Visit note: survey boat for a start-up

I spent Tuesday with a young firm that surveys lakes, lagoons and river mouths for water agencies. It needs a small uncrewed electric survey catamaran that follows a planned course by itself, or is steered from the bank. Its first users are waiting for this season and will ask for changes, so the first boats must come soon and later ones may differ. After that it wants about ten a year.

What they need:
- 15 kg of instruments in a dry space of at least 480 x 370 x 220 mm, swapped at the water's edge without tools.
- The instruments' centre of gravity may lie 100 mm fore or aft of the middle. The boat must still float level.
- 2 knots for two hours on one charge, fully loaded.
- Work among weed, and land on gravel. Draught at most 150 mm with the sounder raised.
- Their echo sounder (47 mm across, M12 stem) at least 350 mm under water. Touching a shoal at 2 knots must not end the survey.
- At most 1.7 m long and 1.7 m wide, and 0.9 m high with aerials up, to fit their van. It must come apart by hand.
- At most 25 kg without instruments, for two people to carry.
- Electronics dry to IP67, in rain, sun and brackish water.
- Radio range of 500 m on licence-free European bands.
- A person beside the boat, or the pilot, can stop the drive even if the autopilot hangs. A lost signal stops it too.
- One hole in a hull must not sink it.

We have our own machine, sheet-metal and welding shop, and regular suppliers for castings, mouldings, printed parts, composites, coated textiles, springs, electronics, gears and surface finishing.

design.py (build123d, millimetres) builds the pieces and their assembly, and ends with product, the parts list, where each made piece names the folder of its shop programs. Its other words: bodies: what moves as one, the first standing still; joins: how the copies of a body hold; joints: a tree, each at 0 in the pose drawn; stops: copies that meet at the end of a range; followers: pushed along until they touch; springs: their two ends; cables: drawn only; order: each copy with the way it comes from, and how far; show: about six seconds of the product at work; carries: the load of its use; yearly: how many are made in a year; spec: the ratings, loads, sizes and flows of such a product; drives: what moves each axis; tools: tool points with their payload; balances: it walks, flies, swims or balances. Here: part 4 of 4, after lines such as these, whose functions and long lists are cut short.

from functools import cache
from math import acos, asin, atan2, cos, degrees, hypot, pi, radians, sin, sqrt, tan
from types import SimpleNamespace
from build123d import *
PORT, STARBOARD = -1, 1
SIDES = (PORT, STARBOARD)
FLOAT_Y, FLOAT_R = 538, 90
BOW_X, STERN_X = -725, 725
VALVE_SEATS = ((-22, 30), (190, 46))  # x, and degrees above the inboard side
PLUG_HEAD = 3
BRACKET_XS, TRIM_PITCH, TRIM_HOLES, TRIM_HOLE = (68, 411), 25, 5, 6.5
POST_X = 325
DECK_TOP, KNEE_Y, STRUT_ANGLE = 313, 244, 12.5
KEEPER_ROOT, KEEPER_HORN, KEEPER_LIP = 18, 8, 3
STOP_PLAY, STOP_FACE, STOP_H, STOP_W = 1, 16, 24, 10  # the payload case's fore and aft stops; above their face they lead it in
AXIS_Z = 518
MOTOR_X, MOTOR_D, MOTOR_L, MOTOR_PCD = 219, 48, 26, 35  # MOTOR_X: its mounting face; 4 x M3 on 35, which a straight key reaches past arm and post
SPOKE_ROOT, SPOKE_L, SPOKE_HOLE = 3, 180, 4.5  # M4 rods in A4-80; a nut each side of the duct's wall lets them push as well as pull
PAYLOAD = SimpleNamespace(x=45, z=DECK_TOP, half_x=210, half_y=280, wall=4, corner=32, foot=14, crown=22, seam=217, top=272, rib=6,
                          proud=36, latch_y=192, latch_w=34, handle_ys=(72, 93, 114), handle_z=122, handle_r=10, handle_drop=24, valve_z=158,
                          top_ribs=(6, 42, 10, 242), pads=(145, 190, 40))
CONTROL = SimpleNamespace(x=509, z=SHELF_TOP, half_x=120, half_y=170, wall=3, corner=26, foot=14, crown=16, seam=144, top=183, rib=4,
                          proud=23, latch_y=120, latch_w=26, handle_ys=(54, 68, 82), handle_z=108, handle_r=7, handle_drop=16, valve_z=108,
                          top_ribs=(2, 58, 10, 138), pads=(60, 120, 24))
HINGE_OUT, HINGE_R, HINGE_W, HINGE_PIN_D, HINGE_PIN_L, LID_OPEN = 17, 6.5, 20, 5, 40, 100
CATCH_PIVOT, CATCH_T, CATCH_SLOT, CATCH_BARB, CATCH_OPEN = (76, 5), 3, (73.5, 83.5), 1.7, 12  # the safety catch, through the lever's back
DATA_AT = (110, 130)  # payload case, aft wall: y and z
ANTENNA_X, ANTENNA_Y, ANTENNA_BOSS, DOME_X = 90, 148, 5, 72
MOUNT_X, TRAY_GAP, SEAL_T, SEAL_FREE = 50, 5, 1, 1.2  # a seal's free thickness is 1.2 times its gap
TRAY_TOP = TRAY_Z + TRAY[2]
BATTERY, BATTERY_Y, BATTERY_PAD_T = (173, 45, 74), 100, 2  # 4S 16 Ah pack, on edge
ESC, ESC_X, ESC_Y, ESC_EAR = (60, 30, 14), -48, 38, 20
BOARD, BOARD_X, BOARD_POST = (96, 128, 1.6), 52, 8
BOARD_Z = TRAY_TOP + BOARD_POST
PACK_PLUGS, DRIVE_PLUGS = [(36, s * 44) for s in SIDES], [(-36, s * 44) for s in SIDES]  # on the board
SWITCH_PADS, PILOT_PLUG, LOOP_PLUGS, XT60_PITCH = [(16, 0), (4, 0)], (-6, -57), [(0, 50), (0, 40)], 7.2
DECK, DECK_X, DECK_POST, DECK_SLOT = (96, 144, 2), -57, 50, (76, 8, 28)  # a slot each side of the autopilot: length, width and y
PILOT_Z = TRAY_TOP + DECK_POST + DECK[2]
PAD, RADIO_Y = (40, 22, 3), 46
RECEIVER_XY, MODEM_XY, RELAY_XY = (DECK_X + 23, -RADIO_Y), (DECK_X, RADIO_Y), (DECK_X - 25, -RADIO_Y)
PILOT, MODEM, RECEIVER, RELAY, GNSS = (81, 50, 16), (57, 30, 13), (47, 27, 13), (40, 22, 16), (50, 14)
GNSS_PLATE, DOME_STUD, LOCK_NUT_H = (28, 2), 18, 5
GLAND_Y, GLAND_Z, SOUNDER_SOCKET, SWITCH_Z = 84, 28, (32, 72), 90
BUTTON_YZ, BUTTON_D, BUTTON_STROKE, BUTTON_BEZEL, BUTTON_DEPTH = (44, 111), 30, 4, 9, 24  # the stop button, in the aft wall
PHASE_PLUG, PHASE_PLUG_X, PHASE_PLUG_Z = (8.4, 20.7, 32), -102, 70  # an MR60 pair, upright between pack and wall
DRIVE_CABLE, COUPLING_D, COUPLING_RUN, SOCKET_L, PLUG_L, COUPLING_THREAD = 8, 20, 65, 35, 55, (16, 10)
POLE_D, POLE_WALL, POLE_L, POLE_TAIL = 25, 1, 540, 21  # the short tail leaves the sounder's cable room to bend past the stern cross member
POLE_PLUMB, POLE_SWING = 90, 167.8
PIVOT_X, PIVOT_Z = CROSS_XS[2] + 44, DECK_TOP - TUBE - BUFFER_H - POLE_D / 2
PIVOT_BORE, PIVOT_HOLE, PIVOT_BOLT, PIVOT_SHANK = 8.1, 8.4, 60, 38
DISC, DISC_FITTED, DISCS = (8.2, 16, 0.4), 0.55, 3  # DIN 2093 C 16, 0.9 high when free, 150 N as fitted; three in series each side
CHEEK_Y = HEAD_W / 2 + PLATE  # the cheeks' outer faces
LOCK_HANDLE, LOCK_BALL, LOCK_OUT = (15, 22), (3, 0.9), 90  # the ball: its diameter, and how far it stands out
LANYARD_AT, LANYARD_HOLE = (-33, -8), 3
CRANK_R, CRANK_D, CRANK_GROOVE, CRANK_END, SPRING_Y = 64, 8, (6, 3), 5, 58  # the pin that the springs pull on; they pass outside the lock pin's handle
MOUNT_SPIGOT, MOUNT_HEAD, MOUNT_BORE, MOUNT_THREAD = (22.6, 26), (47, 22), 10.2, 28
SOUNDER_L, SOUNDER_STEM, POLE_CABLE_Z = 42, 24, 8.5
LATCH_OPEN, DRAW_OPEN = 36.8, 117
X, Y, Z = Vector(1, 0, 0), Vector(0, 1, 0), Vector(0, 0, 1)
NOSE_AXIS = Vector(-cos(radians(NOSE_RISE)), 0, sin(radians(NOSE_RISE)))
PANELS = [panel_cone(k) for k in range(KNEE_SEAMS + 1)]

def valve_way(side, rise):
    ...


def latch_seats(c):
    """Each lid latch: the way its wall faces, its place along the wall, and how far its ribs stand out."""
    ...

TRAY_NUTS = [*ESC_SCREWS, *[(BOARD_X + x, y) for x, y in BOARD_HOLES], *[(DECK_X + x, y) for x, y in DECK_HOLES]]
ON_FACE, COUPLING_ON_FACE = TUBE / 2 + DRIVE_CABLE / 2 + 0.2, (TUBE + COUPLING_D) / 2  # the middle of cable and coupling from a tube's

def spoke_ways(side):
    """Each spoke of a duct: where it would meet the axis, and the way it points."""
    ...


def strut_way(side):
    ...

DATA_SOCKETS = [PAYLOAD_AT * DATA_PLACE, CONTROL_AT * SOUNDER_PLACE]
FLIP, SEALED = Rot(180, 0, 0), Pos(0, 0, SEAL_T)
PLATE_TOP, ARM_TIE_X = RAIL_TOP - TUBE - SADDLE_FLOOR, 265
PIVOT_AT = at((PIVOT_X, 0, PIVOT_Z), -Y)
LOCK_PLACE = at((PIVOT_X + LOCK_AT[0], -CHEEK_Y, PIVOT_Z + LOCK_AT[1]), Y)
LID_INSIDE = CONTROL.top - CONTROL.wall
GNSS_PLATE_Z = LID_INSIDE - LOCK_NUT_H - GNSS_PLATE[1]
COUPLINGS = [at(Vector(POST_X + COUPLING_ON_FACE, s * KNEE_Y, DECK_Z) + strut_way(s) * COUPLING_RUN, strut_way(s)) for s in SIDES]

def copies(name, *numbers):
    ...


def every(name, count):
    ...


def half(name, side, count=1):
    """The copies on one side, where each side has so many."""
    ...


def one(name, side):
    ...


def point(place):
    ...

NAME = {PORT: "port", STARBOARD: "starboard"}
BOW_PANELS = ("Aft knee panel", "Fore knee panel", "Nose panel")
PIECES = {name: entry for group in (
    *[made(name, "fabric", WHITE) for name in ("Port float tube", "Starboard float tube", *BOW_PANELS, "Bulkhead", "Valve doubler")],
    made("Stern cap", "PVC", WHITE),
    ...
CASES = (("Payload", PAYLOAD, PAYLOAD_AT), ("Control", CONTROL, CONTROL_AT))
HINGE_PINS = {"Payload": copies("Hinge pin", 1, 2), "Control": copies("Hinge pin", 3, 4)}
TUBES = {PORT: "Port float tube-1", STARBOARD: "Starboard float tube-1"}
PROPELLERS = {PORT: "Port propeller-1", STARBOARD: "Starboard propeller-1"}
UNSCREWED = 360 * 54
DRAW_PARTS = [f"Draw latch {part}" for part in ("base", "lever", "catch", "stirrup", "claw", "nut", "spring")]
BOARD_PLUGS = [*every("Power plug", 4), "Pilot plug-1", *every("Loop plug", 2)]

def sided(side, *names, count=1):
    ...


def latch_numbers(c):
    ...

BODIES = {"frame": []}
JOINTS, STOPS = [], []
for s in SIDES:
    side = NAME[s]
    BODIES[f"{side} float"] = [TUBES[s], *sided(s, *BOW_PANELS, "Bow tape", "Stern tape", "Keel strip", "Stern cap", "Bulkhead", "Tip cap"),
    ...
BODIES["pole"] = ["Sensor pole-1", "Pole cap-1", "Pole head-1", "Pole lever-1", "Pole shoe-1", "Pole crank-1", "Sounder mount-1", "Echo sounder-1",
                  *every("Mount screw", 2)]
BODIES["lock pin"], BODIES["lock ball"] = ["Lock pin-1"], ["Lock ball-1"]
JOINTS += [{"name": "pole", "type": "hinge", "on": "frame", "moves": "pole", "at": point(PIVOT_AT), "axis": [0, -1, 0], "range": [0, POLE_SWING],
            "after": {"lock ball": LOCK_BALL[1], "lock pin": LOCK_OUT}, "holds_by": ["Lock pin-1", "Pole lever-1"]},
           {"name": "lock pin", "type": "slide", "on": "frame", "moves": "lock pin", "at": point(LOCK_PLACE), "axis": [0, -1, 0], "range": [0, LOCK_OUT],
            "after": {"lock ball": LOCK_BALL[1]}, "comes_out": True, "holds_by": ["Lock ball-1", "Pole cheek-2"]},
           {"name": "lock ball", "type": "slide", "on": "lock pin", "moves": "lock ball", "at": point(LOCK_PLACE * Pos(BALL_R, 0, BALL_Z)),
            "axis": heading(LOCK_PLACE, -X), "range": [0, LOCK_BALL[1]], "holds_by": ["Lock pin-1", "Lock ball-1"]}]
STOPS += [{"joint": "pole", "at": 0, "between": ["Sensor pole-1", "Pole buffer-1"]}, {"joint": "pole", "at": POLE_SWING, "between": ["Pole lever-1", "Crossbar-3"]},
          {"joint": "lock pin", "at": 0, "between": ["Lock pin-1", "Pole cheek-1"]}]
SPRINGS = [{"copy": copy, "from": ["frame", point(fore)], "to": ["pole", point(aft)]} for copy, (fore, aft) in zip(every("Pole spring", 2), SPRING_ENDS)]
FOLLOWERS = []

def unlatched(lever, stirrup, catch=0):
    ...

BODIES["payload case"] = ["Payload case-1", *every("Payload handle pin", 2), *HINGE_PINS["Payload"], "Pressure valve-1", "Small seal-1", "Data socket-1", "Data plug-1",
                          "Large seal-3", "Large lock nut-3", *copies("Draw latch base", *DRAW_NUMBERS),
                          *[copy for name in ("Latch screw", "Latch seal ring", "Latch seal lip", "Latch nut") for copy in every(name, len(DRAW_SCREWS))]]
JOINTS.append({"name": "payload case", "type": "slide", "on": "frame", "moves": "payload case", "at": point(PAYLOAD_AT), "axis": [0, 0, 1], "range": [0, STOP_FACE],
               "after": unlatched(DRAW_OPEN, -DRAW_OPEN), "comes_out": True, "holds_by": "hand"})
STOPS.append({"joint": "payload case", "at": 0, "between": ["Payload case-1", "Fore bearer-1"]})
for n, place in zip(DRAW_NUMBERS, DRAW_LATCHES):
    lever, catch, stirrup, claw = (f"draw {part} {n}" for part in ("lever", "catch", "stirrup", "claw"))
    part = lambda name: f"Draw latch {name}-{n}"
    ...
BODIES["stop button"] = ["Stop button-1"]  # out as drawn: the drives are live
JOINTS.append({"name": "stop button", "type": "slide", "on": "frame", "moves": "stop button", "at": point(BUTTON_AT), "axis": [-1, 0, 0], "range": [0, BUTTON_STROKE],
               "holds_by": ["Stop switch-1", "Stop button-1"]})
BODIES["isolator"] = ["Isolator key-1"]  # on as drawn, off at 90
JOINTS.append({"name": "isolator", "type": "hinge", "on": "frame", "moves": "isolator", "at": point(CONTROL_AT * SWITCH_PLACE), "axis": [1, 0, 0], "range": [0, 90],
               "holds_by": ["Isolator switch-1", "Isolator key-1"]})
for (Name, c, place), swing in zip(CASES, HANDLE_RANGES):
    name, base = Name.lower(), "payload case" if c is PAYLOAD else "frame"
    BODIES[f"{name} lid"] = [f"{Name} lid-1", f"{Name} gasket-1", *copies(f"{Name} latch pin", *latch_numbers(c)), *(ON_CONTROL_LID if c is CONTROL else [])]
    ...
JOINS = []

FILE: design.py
for s in SIDES:
    struts, legs, skins = half("Strut", s, 3), half("Shelf leg", s, 2), [TUBES[s], *sided(s, *BOW_PANELS)]
    JOINS += [[TUBES[s], copy, "glue"] for copy in (*sided(s, "Stern tape", "Stern cap"), *sided(s, "Valve doubler", "Inflation valve", "Float foot", count=2))]
    JOINS += [[skin, tape, "glue"] for skin in skins for tape in sided(s, "Bow tape", "Keel strip")]
    JOINS += [[one("Bulkhead", s), tape, "glue"] for tape in sided(s, "Bow tape", "Stern tape")] + [[*sided(s, "Nose panel", "Tip cap"), "glue"]]
    JOINS += [[one(trim, s), one("Duct", s), "glue"] for trim in ("Mouth trim", "Tail trim")]
    JOINS += [[a, b, "weld"] for a, b in (
        *zip(struts, every("Crossbar", 3)), *zip(struts[::2], half("Corner bracket", s, 2)), (struts[1], one("Middle lug", s)), sided(s, "Middle lug", "Weld nut"),
        *[(one("Fore bearer", s), copy) for copy in (*copies("Crossbar", 1, 2), *half("Keeper", s, 2), one("Aft stop", s))],
        *[(one("Aft bearer", s), copy) for copy in copies("Crossbar", 2, 3)],
        *zip(legs, copies("Crossbar", 2, 3)), *[(leg, one("Shelf rail", s)) for leg in legs],
        (one("Pole cheek", s), "Crossbar-3"), (one("Spring lug", s), "Crossbar-2"), (one("Fore stop", s), "Crossbar-1"), sided(s, "Mouth hoop", "Duct"),
        *[(one("Duct post", s), one(name, s)) for name in ("Side rail", "Motor arm", "Post brace")],
        *[(one(name, s), one("Side rail", s)) for name in ("Post brace", "Middle sleeve")])]
    JOINS += [[a, b, "press"] for a, b in (*zip(half("Tube plug", s, 3), sided(s, "Side rail", "Side rail", "Motor arm")),
                                           *[(plug, one("Shelf rail", s)) for plug in half("Shelf plug", s, 2)])]
    JOINS += [[a, b, "tie"] for a, b in (*zip(half("Cable tie", s, 3), sided(s, "Duct post", "Duct post", "Motor arm")),
                                         *[(tie, copy) for tie in half("Socket tie", s, 2) for copy in (struts[1], one("Drive socket", s))],
                                         *[(strap, one("Battery", s)) for strap in half("Battery strap", s, 2)],
                                         *[(strap, "Tray-1") for strap in half("Battery strap", s, 2)])]
    JOINS += [[a, b, "glue"] for a, b in (*zip(half("Trim nut", s, 2), half("Trim bracket", s, 2)), *zip(half("Corner bolt", s, 2), half("Saddle", s, 2)),
                                          (one("Battery pad", s), "Tray-1"))]
JOINS += [[nut, "Tray-1", "press"] for nut in every("Tray nut", len(TRAY_NUTS))]
JOINS += [["Pole buffer-1", "Crossbar-2", "glue"], *[[copy, "Sensor pole-1", "press"] for copy in ("Pole head-1", "Pole cap-1")]]
JOINS += [[copy, "Sensor pole-1", "weld"] for copy in ("Pole lever-1", "Pole shoe-1", "Pole crank-1")]
JOINS += [[copy, "Power board-1", "solder"] for copy in BOARD_PLUGS]
PADDED = [*[(unit, "Pilot deck-1") for unit in ("Autopilot-1", "Autopilot-1", "Radio receiver-1", "Telemetry modem-1", "Radio relay-1")],
          ("Satellite receiver-1", "Receiver plate-1")]
JOINS += [[pad, copy, "glue"] for pad, pair in zip(every("Foam pad", len(PADDED)), PADDED) for copy in pair]
for Name, c, _ in CASES:
    JOINS += [[copy, f"{Name} case-1", "press"] for copy in (*HINGE_PINS[Name], *every(f"{Name} handle pin", 2))]
    JOINS += [[copy, f"{Name} lid-1", "press"] for copy in (f"{Name} gasket-1", *copies(f"{Name} latch pin", *latch_numbers(c)))]


# ---------------------------------------------------------------- order of assembly

def put(names, way=None, travel=40, **more):
    return {"put": [names] if isinstance(names, str) else list(names), **({"from": point(way), "travel": travel} if way is not None else {}), **more}


def group(name, *steps):
    return {"group": name, "steps": list(steps)}


def float_steps(s):
    ways, washers = [valve_way(s, rise) for _, rise in VALVE_SEATS], half("Bracket washer", s, 4)
    return group(f"{NAME[s]} float", put(TUBES[s]), put(one("Bulkhead", s), -X, 560),
                 *[put(copy, path=[point(way * -25), [run, 0, 0]]) for copy, way, run in zip(half("Valve doubler", s, 2), ways, (-380, 580))],
                 *[put(copy, way) for copy, way in zip(half("Inflation valve", s, 2), ways)],
                 *[put(one(name, s), panel.plane.z_dir) for name, panel in zip(BOW_PANELS, PANELS[1:])],
                 *[put(one(name, s), in_place="wound") for name in ("Bow tape", "Stern tape", "Keel strip")],  # laid seam by seam as each panel goes on
                 put(one("Stern cap", s), X), put(one("Tip cap", s), NOSE_AXIS), put(half("Float foot", s, 2), Z),
                 put(half("Trim bracket", s, 2), Z, 50), put(half("Trim nut", s, 2), Y * -s), put(washers[::2], Y * -s), put(half("Bracket bolt", s, 2), Y * -s, 80),
                 put(washers[1::2], Y * s), put(half("Bracket nut", s, 2), Y * s))


def deck_steps():
    steps = [put("Crossbar-2"), put(every("Fore bearer", 2), -X), put(every("Aft bearer", 2), X), put("Crossbar-1", -X), put("Crossbar-3", X)]
    for s in SIDES:
        steps += [put(half("Strut", s, 3), Y * s), put(half("Corner bracket", s, 2), Y * s),
                  group(f"{NAME[s]} lug", put(one("Middle lug", s)), put(one("Weld nut", s), Y * -s)),
                  put(f"@{NAME[s]} lug", Y * s), put(half("Keeper", s, 2), Y * s)]
    return group("deck", *steps, put(every("Shelf leg", 4), Z), put(every("Shelf rail", 2), Z), put(every("Pole cheek", 2), X, 60),
                 put(every("Spring lug", 2), -Z), put(every("Fore stop", 2), -X), put(every("Aft stop", 2), Z))


def side_steps(s):
    side, plugs = NAME[s], half("Tube plug", s, 3)
    motor_parts = [*sided(s, "Motor base", "Motor stator", "Motor winding", "Motor bell", "Motor cap", "Motor shaft"), *half("Motor bearing", s, 2)]
    steps = [group(f"{side} side frame", put(one("Side rail", s)), put(one("Middle sleeve", s), Y * s), put(one("Duct post", s), Z),
                   put(one("Post brace", s), Z - X), put(one("Motor arm", s), Z)),
             put(f"@{side} side frame", Y * s, 60), put(f"Wave washer-{5 + (s == STARBOARD)}", Y * s), put(one("Middle screw", s), Y * s),
             put(plugs[0], -X), put(plugs[1:], X), put(half("Saddle", s, 2), -Z), *[put(half(name, s, 4), X * s, 15) for name in ("Saddle cover", "Cover screw")],
             *[put(half(name, s, 2), -Z, 110) for name in ("Saddle sleeve", "Saddle plate", "Corner bolt")],
             *[put(half(name, s, 2), Z) for name in ("Wave washer", "Wing nut")],
             group(f"{side} motor", put(motor_parts), put(one("Motor hub", s), X), put(half("Motor screw", s, 4), X, 100)), put(f"@{side} motor", -X, 110)]
    ways = [way for _, way in spoke_ways(s)]
    inner, outer = (half("Duct nut", s, 2 * len(ways))[k::2] for k in (0, 1))
    spokes = list(zip(half("Spoke", s, len(ways)), half("Hub nut", s, len(ways)), inner, ways))
    for spoke, hub_nut, inner_nut, way in [spoke for spoke in spokes if spoke[-1].Z < -0.5]:  # the lower two go in first, their nuts set in a gauge
        steps += [group(spoke.lower(), put(spoke), put(hub_nut, -way, 15), put(inner_nut, way, 15)), put(f"@{spoke.lower()}", way, 15)]
    steps += [group(f"{side} duct", put(one("Duct", s)), put(one("Mouth hoop", s), X, 180),
                    *[put(one(trim, s), in_place="wound") for trim in ("Mouth trim", "Tail trim")]),  # pushed on
              put(f"@{side} duct", path=[[0, 0, -13], [-260, 0, 0]])]  # lifted onto them; a disc on the motor's shaft centres it until all nuts are run up to its wall
    for spoke, hub_nut, inner_nut, way in [spoke for spoke in spokes if spoke[-1].Z > -0.5]:  # the others from outside, through their two nuts into the hub
        steps += [put(inner_nut, -way, 15), put(hub_nut, way, 15), put(spoke, way, SPOKE_L)]
    return [*steps, *[put(nut, way, 15) for nut, way in zip(outer, ways)]]


def lid_steps(Name, c):
    steps = [put(f"@{Name.lower()} lid", Z, 60), *[put(copy, Y * s, 45) for copy, s in zip(HINGE_PINS[Name], SIDES)]]
    for n, (out, along, _) in zip(latch_numbers(c), latch_seats(c)):
        steps += [put(f"{Name} latch-{n}", out), put(f"{Name} latch pin-{n}", Y * (1 if along > 0 else -1) if out.X else -X, 50)]
    return steps


def case_steps(Name, number):
    return [put(f"{Name} case-1"), put(f"{Name} handle-1", -X),
            *[put(copy, Y * -s, 50 if Name == "Payload" else 34) for copy, s in zip(every(f"{Name} handle pin", 2), SIDES)],
            put(f"Small seal-{number}", -X), put(f"Pressure valve-{number}", -X)]


ORDER = [
    deck_steps(), put("@deck"), put(copies("Shelf plug", 1, 3), -X, 20), put(copies("Shelf plug", 2, 4), X, 20), put("Pole buffer-1", -Z),
    *side_steps(PORT), *side_steps(STARBOARD),
    group("control case", *case_steps("Control", 2), put([*every("Large seal", 2), "Small seal-3"], -X), put([*every("Drive gland", 2), "Signal gland-1"], -X),
          put([*copies("Large lock nut", 1, 2), "Small lock nut-1"], X), put("Large seal-4", X), put("Data socket-2", X), put("Large lock nut-4", -X)),
    put(every("Shelf sleeve", 4), Z), put("@control case", Z, 60), put(every("Floor seal", 4), Z, 160),
    group("board", put("Power board-1"), put(BOARD_PLUGS, Z)),
    group("tray", put("Tray-1"), put(every("Tray nut", len(TRAY_NUTS)), -Z), put(every("Battery pad", 2), Z),
          put(every("Battery strap", 4), in_place="threaded"), put(every("Speed controller", 2), Z),
          put(every("Tray screw", 4), Z), put([*every("Board standoff", 4), *every("Deck standoff", 4)], Z), put("@board", Z, 60),
          put(copies("Tray screw", 5, 6, 7, 8), Z), put("Pilot deck-1", Z), put(copies("Tray screw", 9, 10, 11, 12), Z), put(every("Foam pad", 5), Z),
          put(["Autopilot-1", "Radio receiver-1", "Telemetry modem-1", "Radio relay-1"], Z)),
    put("@tray", Z, 160), put([*every("Screw seal ring", 4), *every("Screw seal lip", 4)], Z, 160), put(every("Case screw", 4), Z, 180),
    put(every("Case washer", 4), -Z), put(every("Case nut", 4), -Z),
    group("isolator", put(["Isolator switch-1", "Isolator key-1"]), put("Isolator seal-1", X, 50)), put("@isolator", path=[[-45, 0, 0], [0, 0, 90]]),
    put("Isolator nut-1", X), put("Large seal-5", X), put(["Stop switch-1", "Stop button-1"], X), put("Large lock nut-5", -X, 25),
    put(every("Battery", 2), Z, 160), put(every("Phase plug", 2), Z, 90),
    group("control lid", put("Control lid-1"), put("Control gasket-1", -Z), put(every("Antenna seal", 2), -Z), put(every("Antenna socket", 2), -Z),
          put(every("Antenna nut", 2), Z), put("Whip antenna-1", Z), put("Folded antenna-1", Z),
          put("Dome seal-1", Z), put(["Dome base-1", "Antenna dome-1"], Z), put("Small lock nut-2", -Z), put("Receiver plate-1", -Z),
          put("Small lock nut-3", -Z), put("Foam pad-6", -Z), put("Satellite receiver-1", -Z)),
    *lid_steps("Control", CONTROL), put(every("Drive socket", 2), X), *[put(one("Drive plug", s), strut_way(s), 20) for s in SIDES],
    put([*every("Cable tie", 6), *every("Socket tie", 4)], in_place="tied"),
    put(PROPELLERS.values(), -X, 80), put(every("Propeller plate", 2), -X, 80), put(every("Propeller screw", 4), -X, 80),
    group("pole", put("Sensor pole-1"), put("Pole lever-1", -Z), put("Pole shoe-1", Z), put("Pole crank-1", Y, 80), put("Pole head-1", X, 130),
          put("Sounder mount-1", -X), *[put(one("Mount screw", s), Y * s) for s in SIDES], put("Echo sounder-1", -X), put("Pole cap-1", X)),
    group("pivot bolt", put("Pivot bolt-1"), *[put(copy, Y, PIVOT_BOLT) for copy in half("Disc spring", PORT, DISCS)[::-1]]),
    put("@pole", -Z, 90), put("@pivot bolt", -Y, 70), *[put(copy, Y) for copy in (*half("Disc spring", STARBOARD, DISCS), "Pivot nut-1")],
    put(["Lock pin-1", "Lock ball-1"], -Y, LOCK_OUT), put(every("Pole spring", 2), -Z), put("Data plug-2", X, 20),
    *[step for s in SIDES for step in (float_steps(s), put(f"@{NAME[s]} float", -Z, 90), put(half("Trim screw", s, 2), Y * s, 60))],
    group("payload case", *case_steps("Payload", 1), put("Large seal-3", X), put("Data socket-1", X), put("Large lock nut-3", -X)),
    put("@payload case", Z, 320),
    *[step for s in SIDES for step in (put(sided(s, *DRAW_PARTS, count=2), path=[[0, 0, -KEEPER_LIP - 1], [0, s * 30, 0]]), put(half("Latch screw", s, 4), Y * s, 20),
                                       put(sided(s, "Latch seal ring", "Latch seal lip", count=4), Y * -s, 20), put(half("Latch nut", s, 4), Y * -s, 20))],
    group("payload lid", put("Payload lid-1"), put("Payload gasket-1", -Z)), *lid_steps("Payload", PAYLOAD), put("Data plug-1", X, 20),
]

# Pack rail, 14.8 V: two 4S 16 Ah packs, each through 12 AWG leads, an XT60 (J1, J2), its own 40 A MAXI fuse and its own ideal diode,
# so that neither can charge the other and an open plug is dead. Either way alone bears the whole load.
# The isolator switch (100 A, in the aft wall, clear of the ducts) lies between J5 and J6 on 8 AWG leads: it cuts the drives and the 5 V rail.
# Stop loop, 14.8 V, 7 mA: the stop button's opening contact (J8) and the radio relay's closing contact (J9), in series, hold the drive switch on the board shut.
# The button, the pilot's arming switch, a lost signal or a pulled plug cuts the drive rail alone within 2 ms, whatever the autopilot does.
# Drive rail, 14.8 V, 41 A peak, through the drive switch and the 0.5 milliohm shunt: a 25 A MAXI fuse, an XT60 (J3, J4) and 14 AWG leads to each 40 A speed controller.
# The controllers are set to coast, as the diodes take no braking current back.
# Each motor (15 A lasting, 20 A peak; no brake, no encoder) hangs on its controller by 3 x 2.5 mm2, with an MR60 in the case and a sealed plug on the strut.
# 5 V rail, 2 A, from the board's converter by J7, with the current and each pack's voltage behind its fuse, to the autopilot.
# The autopilot feeds and reads the modem (UART), the receiver (SBUS), the satellite receiver and compass (UART, I2C), the echo sounder (UART,
# by its plug in the aft wall) and the payload case's socket (CAN, UART), and throttles each controller by PWM; at low voltage it stops both motors.
# The radio relay takes its 5 V and its own channel straight from the receiver.


def cable(d, colour, *stations):
    """Stations: (point, heading), or with a body's name before them where that isn't the frame."""
    return {"d": d, "finish": f"{colour} rubber", "through": [[st[0] if len(st) == 3 else "frame", point(st[-2]), point(Vector(st[-1]).normalized())]
                                                              for st in stations]}


def inside(x, y, z):
    return Vector(CONTROL.x + x, y, CONTROL.z + z)


BOARD_TOP = BOARD_Z + BOARD[2]
PLUG_TOP, PACK_TOP, UNIT_Z = BOARD_TOP + 24, TRAY_TOP + BATTERY_PAD_T + BATTERY[2], PILOT_Z + PAD[2]
ESC_FORE, ESC_AFT, PILOT_AFT, SOCKET_Z = ESC_X - ESC[0] / 2, ESC_X + ESC[0] / 2, DECK_X + PILOT[0] / 2, UNIT_Z + PILOT[2] - 3
POLES_APART = (("red", XT60_PITCH / 2), ("black", -XT60_PITCH / 2))
LID = "control lid"


def motor_cables(s):
    """From the controller to its plug in the case, from there to the socket on the strut, and from the plug in that to the motor."""
    run, y, wall = POST_X + ON_FACE, s * GLAND_Y, CONTROL.wall - CONTROL.half_x
    coupling, plug_top = COUPLINGS[s == STARBOARD].position, PHASE_PLUG_Z + PHASE_PLUG[2]
    by_arm = lambda x, inboard, under: ((x, s * (FLOAT_Y - inboard), AXIS_Z - under), -X)
    return [cable(3.5, "black", (inside(ESC_FORE, s * ESC_Y, TRAY_TOP + 8), -X), (inside(wall + 6, s * (ESC_Y + 6), TRAY_TOP + 36), Z),
                  (inside(wall + 6, s * (ESC_Y + 18), plug_top + 4), Z), (inside(wall + 10, y - s * 14, plug_top + 18), Y * s), (inside(PHASE_PLUG_X, y, plug_top), -Z)),
            cable(3.5, "black", (inside(PHASE_PLUG_X, y, PHASE_PLUG_Z), -Z), (inside(PHASE_PLUG_X + 3, y, GLAND_Z + 12), -Z), (inside(wall + 5, y, GLAND_Z), -X)),
            cable(DRIVE_CABLE, "black", (inside(wall + 5, y, GLAND_Z), -X), (inside(-25 - CONTROL.half_x, y, GLAND_Z), -X), ((run - 2, y, CONTROL.z), -Z),
                  ((run, y, DECK_TOP + 50), -Z), ((run, y + s * 45, DECK_TOP + 5), Y * s), ((run, s * KNEE_Y, DECK_TOP + 5), Y * s), (coupling, strut_way(s))),
            cable(DRIVE_CABLE, "black", (coupling + strut_way(s) * (SOCKET_L + PLUG_L), strut_way(s)), (coupling + strut_way(s) * 150, strut_way(s)),
                  ((run, s * FLOAT_Y, 325), Z), ((run, s * FLOAT_Y, 445), Z), ((run, s * (FLOAT_Y - 19), AXIS_Z - 34), Z), by_arm(run - 26, 19, 8), by_arm(297, 19, 8),
                  by_arm(ARM_TIE_X, ON_FACE, 0), by_arm(MOTOR_X + 9, 24.5, 10), by_arm(MOTOR_X - 3, 24.5, 10))]


CABLES = []
for s, (pack_x, pack_y), (drive_x, drive_y), (pad_x, pad_y), unit, (unit_x, _) in zip(SIDES, PACK_PLUGS, DRIVE_PLUGS, SWITCH_PADS, (RECEIVER, MODEM),
                                                                                      (RECEIVER_XY, MODEM_XY)):
    for colour, dy in POLES_APART:
        CABLES += [cable(4.5, colour, (inside(74, s * BATTERY_Y + s * dy, PACK_TOP), Z), (inside(79, (s * BATTERY_Y + pack_y) / 2, PACK_TOP + 28 + dy), Y * -s),
                         (inside(BOARD_X + pack_x, pack_y - s * dy, PACK_TOP), -Z), (inside(BOARD_X + pack_x, pack_y - s * dy, PLUG_TOP), -Z)),
                   cable(3.5, colour, (inside(BOARD_X + drive_x, drive_y - s * dy, PLUG_TOP), Z),
                         (inside(BOARD_X + drive_x - 11, drive_y - s * dy, PLUG_TOP + 11), -X),
                         (inside(BOARD_X + drive_x - 22, drive_y - s * dy, PLUG_TOP), -Z), (inside(ESC_AFT + 12, drive_y - s * dy, TRAY_TOP + 19), -Z),
                         (inside(ESC_AFT, drive_y - s * dy, TRAY_TOP + 7), -X))]
    stud_x = CONTROL.half_x - CONTROL.wall - SEAL_T - 37
    CABLES += [*motor_cables(s),
               cable(6, "red", (inside(stud_x, s * 10, SWITCH_Z), -X), (inside(min(BOARD_X + pad_x, stud_x - 21), s * 9, SWITCH_Z - 23), -Z),
                     (inside(BOARD_X + pad_x, pad_y, BOARD_TOP), -Z)),
               cable(2, "white", (inside(ESC_AFT, s * (ESC_Y - 11), TRAY_TOP + 7), X), (inside(-2, s * 22, TRAY_TOP + 24), Z), (inside(-2, s * 14, UNIT_Z - 6), Z),
                     (inside(PILOT_AFT, s * 14, UNIT_Z + 8), -X)),
               cable(2.5, "grey", (inside(DECK_X + 7, s * 13, SOCKET_Z), Z), (inside(DECK_X + 7, s * 30, SOCKET_Z + 18), Y * s),
                     (inside(DECK_X + 7, s * RADIO_Y, UNIT_Z + unit[2]), -Z)),
               cable(2, "black", (inside(unit_x + unit[0] / 2, s * RADIO_Y, UNIT_Z + 6), X), (inside(10, s * 66, PACK_TOP + 6), (1, s * 0.5, 0.8)),
                     (inside(70, s * 145, PACK_TOP + 20), X), (inside(105, s * 115, CONTROL.seam - 6), Y * -s),  # a loop that lets the lid open
                     (LID, inside(88, s * 72, CONTROL.seam + 12), -X), (LID, inside(70, s * 105, CONTROL.seam + 6), Y * s),
                     (LID, inside(ANTENNA_X, s * ANTENNA_Y, LID_INSIDE - SEAL_T - 10), Z))]
STOP_PLUG, RELAY_PLUG = ((BOARD_X + x, y) for x, y in LOOP_PLUGS)
GNSS_Z = GNSS_PLATE_Z - PAD[2] - GNSS[1] / 2
PLUG_ENDS = [(place * SEALED * Pos(0, 0, 45)).position for place in DATA_SOCKETS]
CABLES += [
    cable(3.5, "grey", (inside(BOARD_X + PILOT_PLUG[0], PILOT_PLUG[1], BOARD_TOP + 10), Z), (inside(36, -42, 85), (-0.5, 0.4, 1)),
          (inside(-10, -16, SOCKET_Z + 26), -X), (inside(DECK_X + 21, -13, SOCKET_Z), -Z)),
    cable(4, "grey", (inside(DECK_X - 7, 13, SOCKET_Z), Z), (inside(-30, 30, 122), X), (inside(70, 58, 130), X), (inside(104, 20, CONTROL.seam - 4), -Y),
          (LID, inside(75, -54, GNSS_Z - 10), -X), (LID, inside(15, -50, GNSS_Z), -X), (LID, inside(0, -GNSS[0] / 2, GNSS_Z), Y)),
    cable(2, "black", (LID, inside(DOME_X, 0, CONTROL.top + SEAL_T - DOME_STUD), -Z), (LID, inside(DOME_X - 14, 0, CONTROL.top - 30), -X),
          (LID, inside(GNSS[0] / 2, 0, GNSS_Z), -X)),
    cable(5, "black", (inside(PILOT_AFT, 0, UNIT_Z + 8), X), (inside(3, 0, UNIT_Z - 15), -Z), (inside(-20, 0, GLAND_Z), -X),
          (inside(8 - CONTROL.half_x, 0, GLAND_Z), -X), (inside(-22 - CONTROL.half_x, 0, GLAND_Z), -X),
          ((POST_X, 40, CONTROL.z + 40), Y), ((POST_X + 5, DATA_AT[0] - 30, CONTROL.z + 45), Y), ("payload case", PLUG_ENDS[0], -X)),
    cable(4, "black", (inside(DECK_X + 21, 13, SOCKET_Z), Z), (inside(-12, 18, SOCKET_Z + 22), X), (inside(40, SOUNDER_SOCKET[0], 85), (1, 0, -0.5)),
          (inside(CONTROL.half_x - 30, *SOUNDER_SOCKET), X), (inside(CONTROL.half_x + SEAL_T - 10, *SOUNDER_SOCKET), X)),
    cable(4, "black", (PLUG_ENDS[1], X), (PLUG_ENDS[1] + X * 18 - Z * 22, -Z), ((PIVOT_X + 85, 70, PIVOT_Z + 60), -Z), ((PIVOT_X + 70, 45, PIVOT_Z + 10), -Y),
          ("pole", (PIVOT_X + POLE_TAIL + PLUG_HEAD + 4, 0, PIVOT_Z + POLE_CABLE_Z), -X), ("pole", (PIVOT_X - CRANK_R - 15, 0, PIVOT_Z + POLE_CABLE_Z), -X),
          ("pole", (PIVOT_X - 200, 0, PIVOT_Z), -X), ("pole", (PIVOT_X - POLE_L - MOUNT_HEAD[1] + SOUNDER_STEM, 0, PIVOT_Z), -X)),
    cable(3, "yellow", (inside(CONTROL.half_x + SEAL_T - BUTTON_DEPTH, *BUTTON_YZ), -X), (inside(*STOP_PLUG, 70), -Z),
          (inside(*STOP_PLUG, BOARD_TOP + 10), -Z)),
    cable(3, "yellow", (inside(RELAY_XY[0] - 10, RELAY_XY[1], UNIT_Z + RELAY[2]), Z), (inside(DECK_X, -20, SOCKET_Z + 38), (1, 0.5, 0)),
          (inside(*RELAY_PLUG, 60), -Z), (inside(*RELAY_PLUG, BOARD_TOP + 10), -Z)),
    cable(2.5, "grey", (inside(RELAY_XY[0] + 10, RELAY_XY[1], UNIT_Z + RELAY[2]), Z), (inside(DECK_X + 9, -RADIO_Y - 6, UNIT_Z + RELAY[2] + 20), X),
          (inside(RECEIVER_XY[0] + 10, -RADIO_Y, UNIT_Z + RECEIVER[2]), -Z)),
    cable(1.5, "black", (PIVOT_AT * Pos(*LANYARD_AT, CHEEK_Y), -Y), (LOCK_PLACE * Pos(-45, 20, -12), -Z), ("lock pin", LOCK_PLACE * Pos(-4.5, 0, -8), X)),  # lanyard
]

PAYLOAD_KG, PAYLOAD_FLOOR = 15, [PAYLOAD.x, 0, PAYLOAD.z + PAYLOAD.wall]
TRIM_SCREWS = [name for name in BODIES if name.endswith("trim screw")]
PAYLOAD_LATCHES = [f"payload latch {n}" for n in latch_numbers(PAYLOAD)]
LIFTED, TRAILING = unlatched(25, -16.5, CATCH_OPEN), unlatched(70, -48)  # the levers are past their catches; the claws are about to leave their keepers
product = {
    "name": "DEVSS autonomous catamaran survey boat with air propellers",
    "yearly": 10,
    "pieces": PIECES,
    "bodies": BODIES,
    "joins": JOINS,
    "joints": JOINTS,
    "stops": STOPS,
    "springs": SPRINGS,
    "followers": FOLLOWERS,
    "drives": [{"joint": f"{NAME[s]} propeller", "by": [one("Motor stator", s), one("Motor bell", s)], "rated": 0.28, "peak": 0.39, "speed": 6200 * 6}
               for s in SIDES],
    "tools": [{"on": "Payload case-1", "at": PAYLOAD_FLOOR, "payload_kg": PAYLOAD_KG}],
    "carries": [{"on": ["Payload case-1"], "newtons": round(PAYLOAD_KG * 9.81)}],
    "balances": True,  # it floats
    "cables": CABLES,
    "order": ORDER,
    "show": [{"move": {"stop button": BUTTON_STROKE, "lock ball": LOCK_BALL[1], **unlatched(0, 0, CATCH_OPEN)}, "seconds": 0.2},  # the drives are made dead
             {"move": {**LIFTED, "lock pin": LOCK_OUT}, "seconds": 0.2},
             {"move": {**TRAILING, **dict.fromkeys(TRIM_SCREWS, UNSCREWED)}, "seconds": 0.2},  # changing the payload case, and trimming for its load
             {"move": {**unlatched(DRAW_OPEN, -DRAW_OPEN), "port trim": TRIM_PITCH, "starboard trim": TRIM_PITCH}, "seconds": 0.3},
             {"move": {"payload case": STOP_FACE, **dict.fromkeys(TRIM_SCREWS, 0)}, "seconds": 0.2},
             {"move": {"payload case": 0}, "seconds": 0.2},
             {"move": {**TRAILING, **dict.fromkeys(PAYLOAD_LATCHES, LATCH_OPEN)}, "seconds": 0.2},
             {"move": {**LIFTED, "payload lid": LID_OPEN}, "seconds": 0.7},
             {"move": {**unlatched(0, 0, CATCH_OPEN), "payload lid": 0, "pole": POLE_PLUMB}, "seconds": 0.8},
             {"move": {**unlatched(0, 0), **dict.fromkeys(PAYLOAD_LATCHES, 0), "lock pin": 0}, "seconds": 0.3},  # the pin is now the pole's stop
             {"move": {"lock ball": 0, "stop button": 0}, "seconds": 0.2},
             {"move": {"port propeller": -1080, "starboard propeller": 1080}, "seconds": 1.4, "steady": True},  # ahead
             {"move": {"port propeller": -1800, "starboard propeller": 1200, "pole": 140}, "seconds": 0.9, "steady": True},  # it turns off a shoal, which trips the pole
             {"move": {"port propeller": -2340, "starboard propeller": 1740, "pole": POLE_PLUMB}, "seconds": 0.7, "steady": True}],  # the springs bring it back
    # Power: at 2 knots with the full payload, 72% of the packs in two hours; full throttle takes 445 W at 14.8 V.
    "spec": {"size": [STERN_X - BOW_X, 1490, None], "grams": 18500, "volts": 14.8, "watts": 170, "run_hours": 2, "use": "boat, outdoor, wet", "rpm": 6200},
}
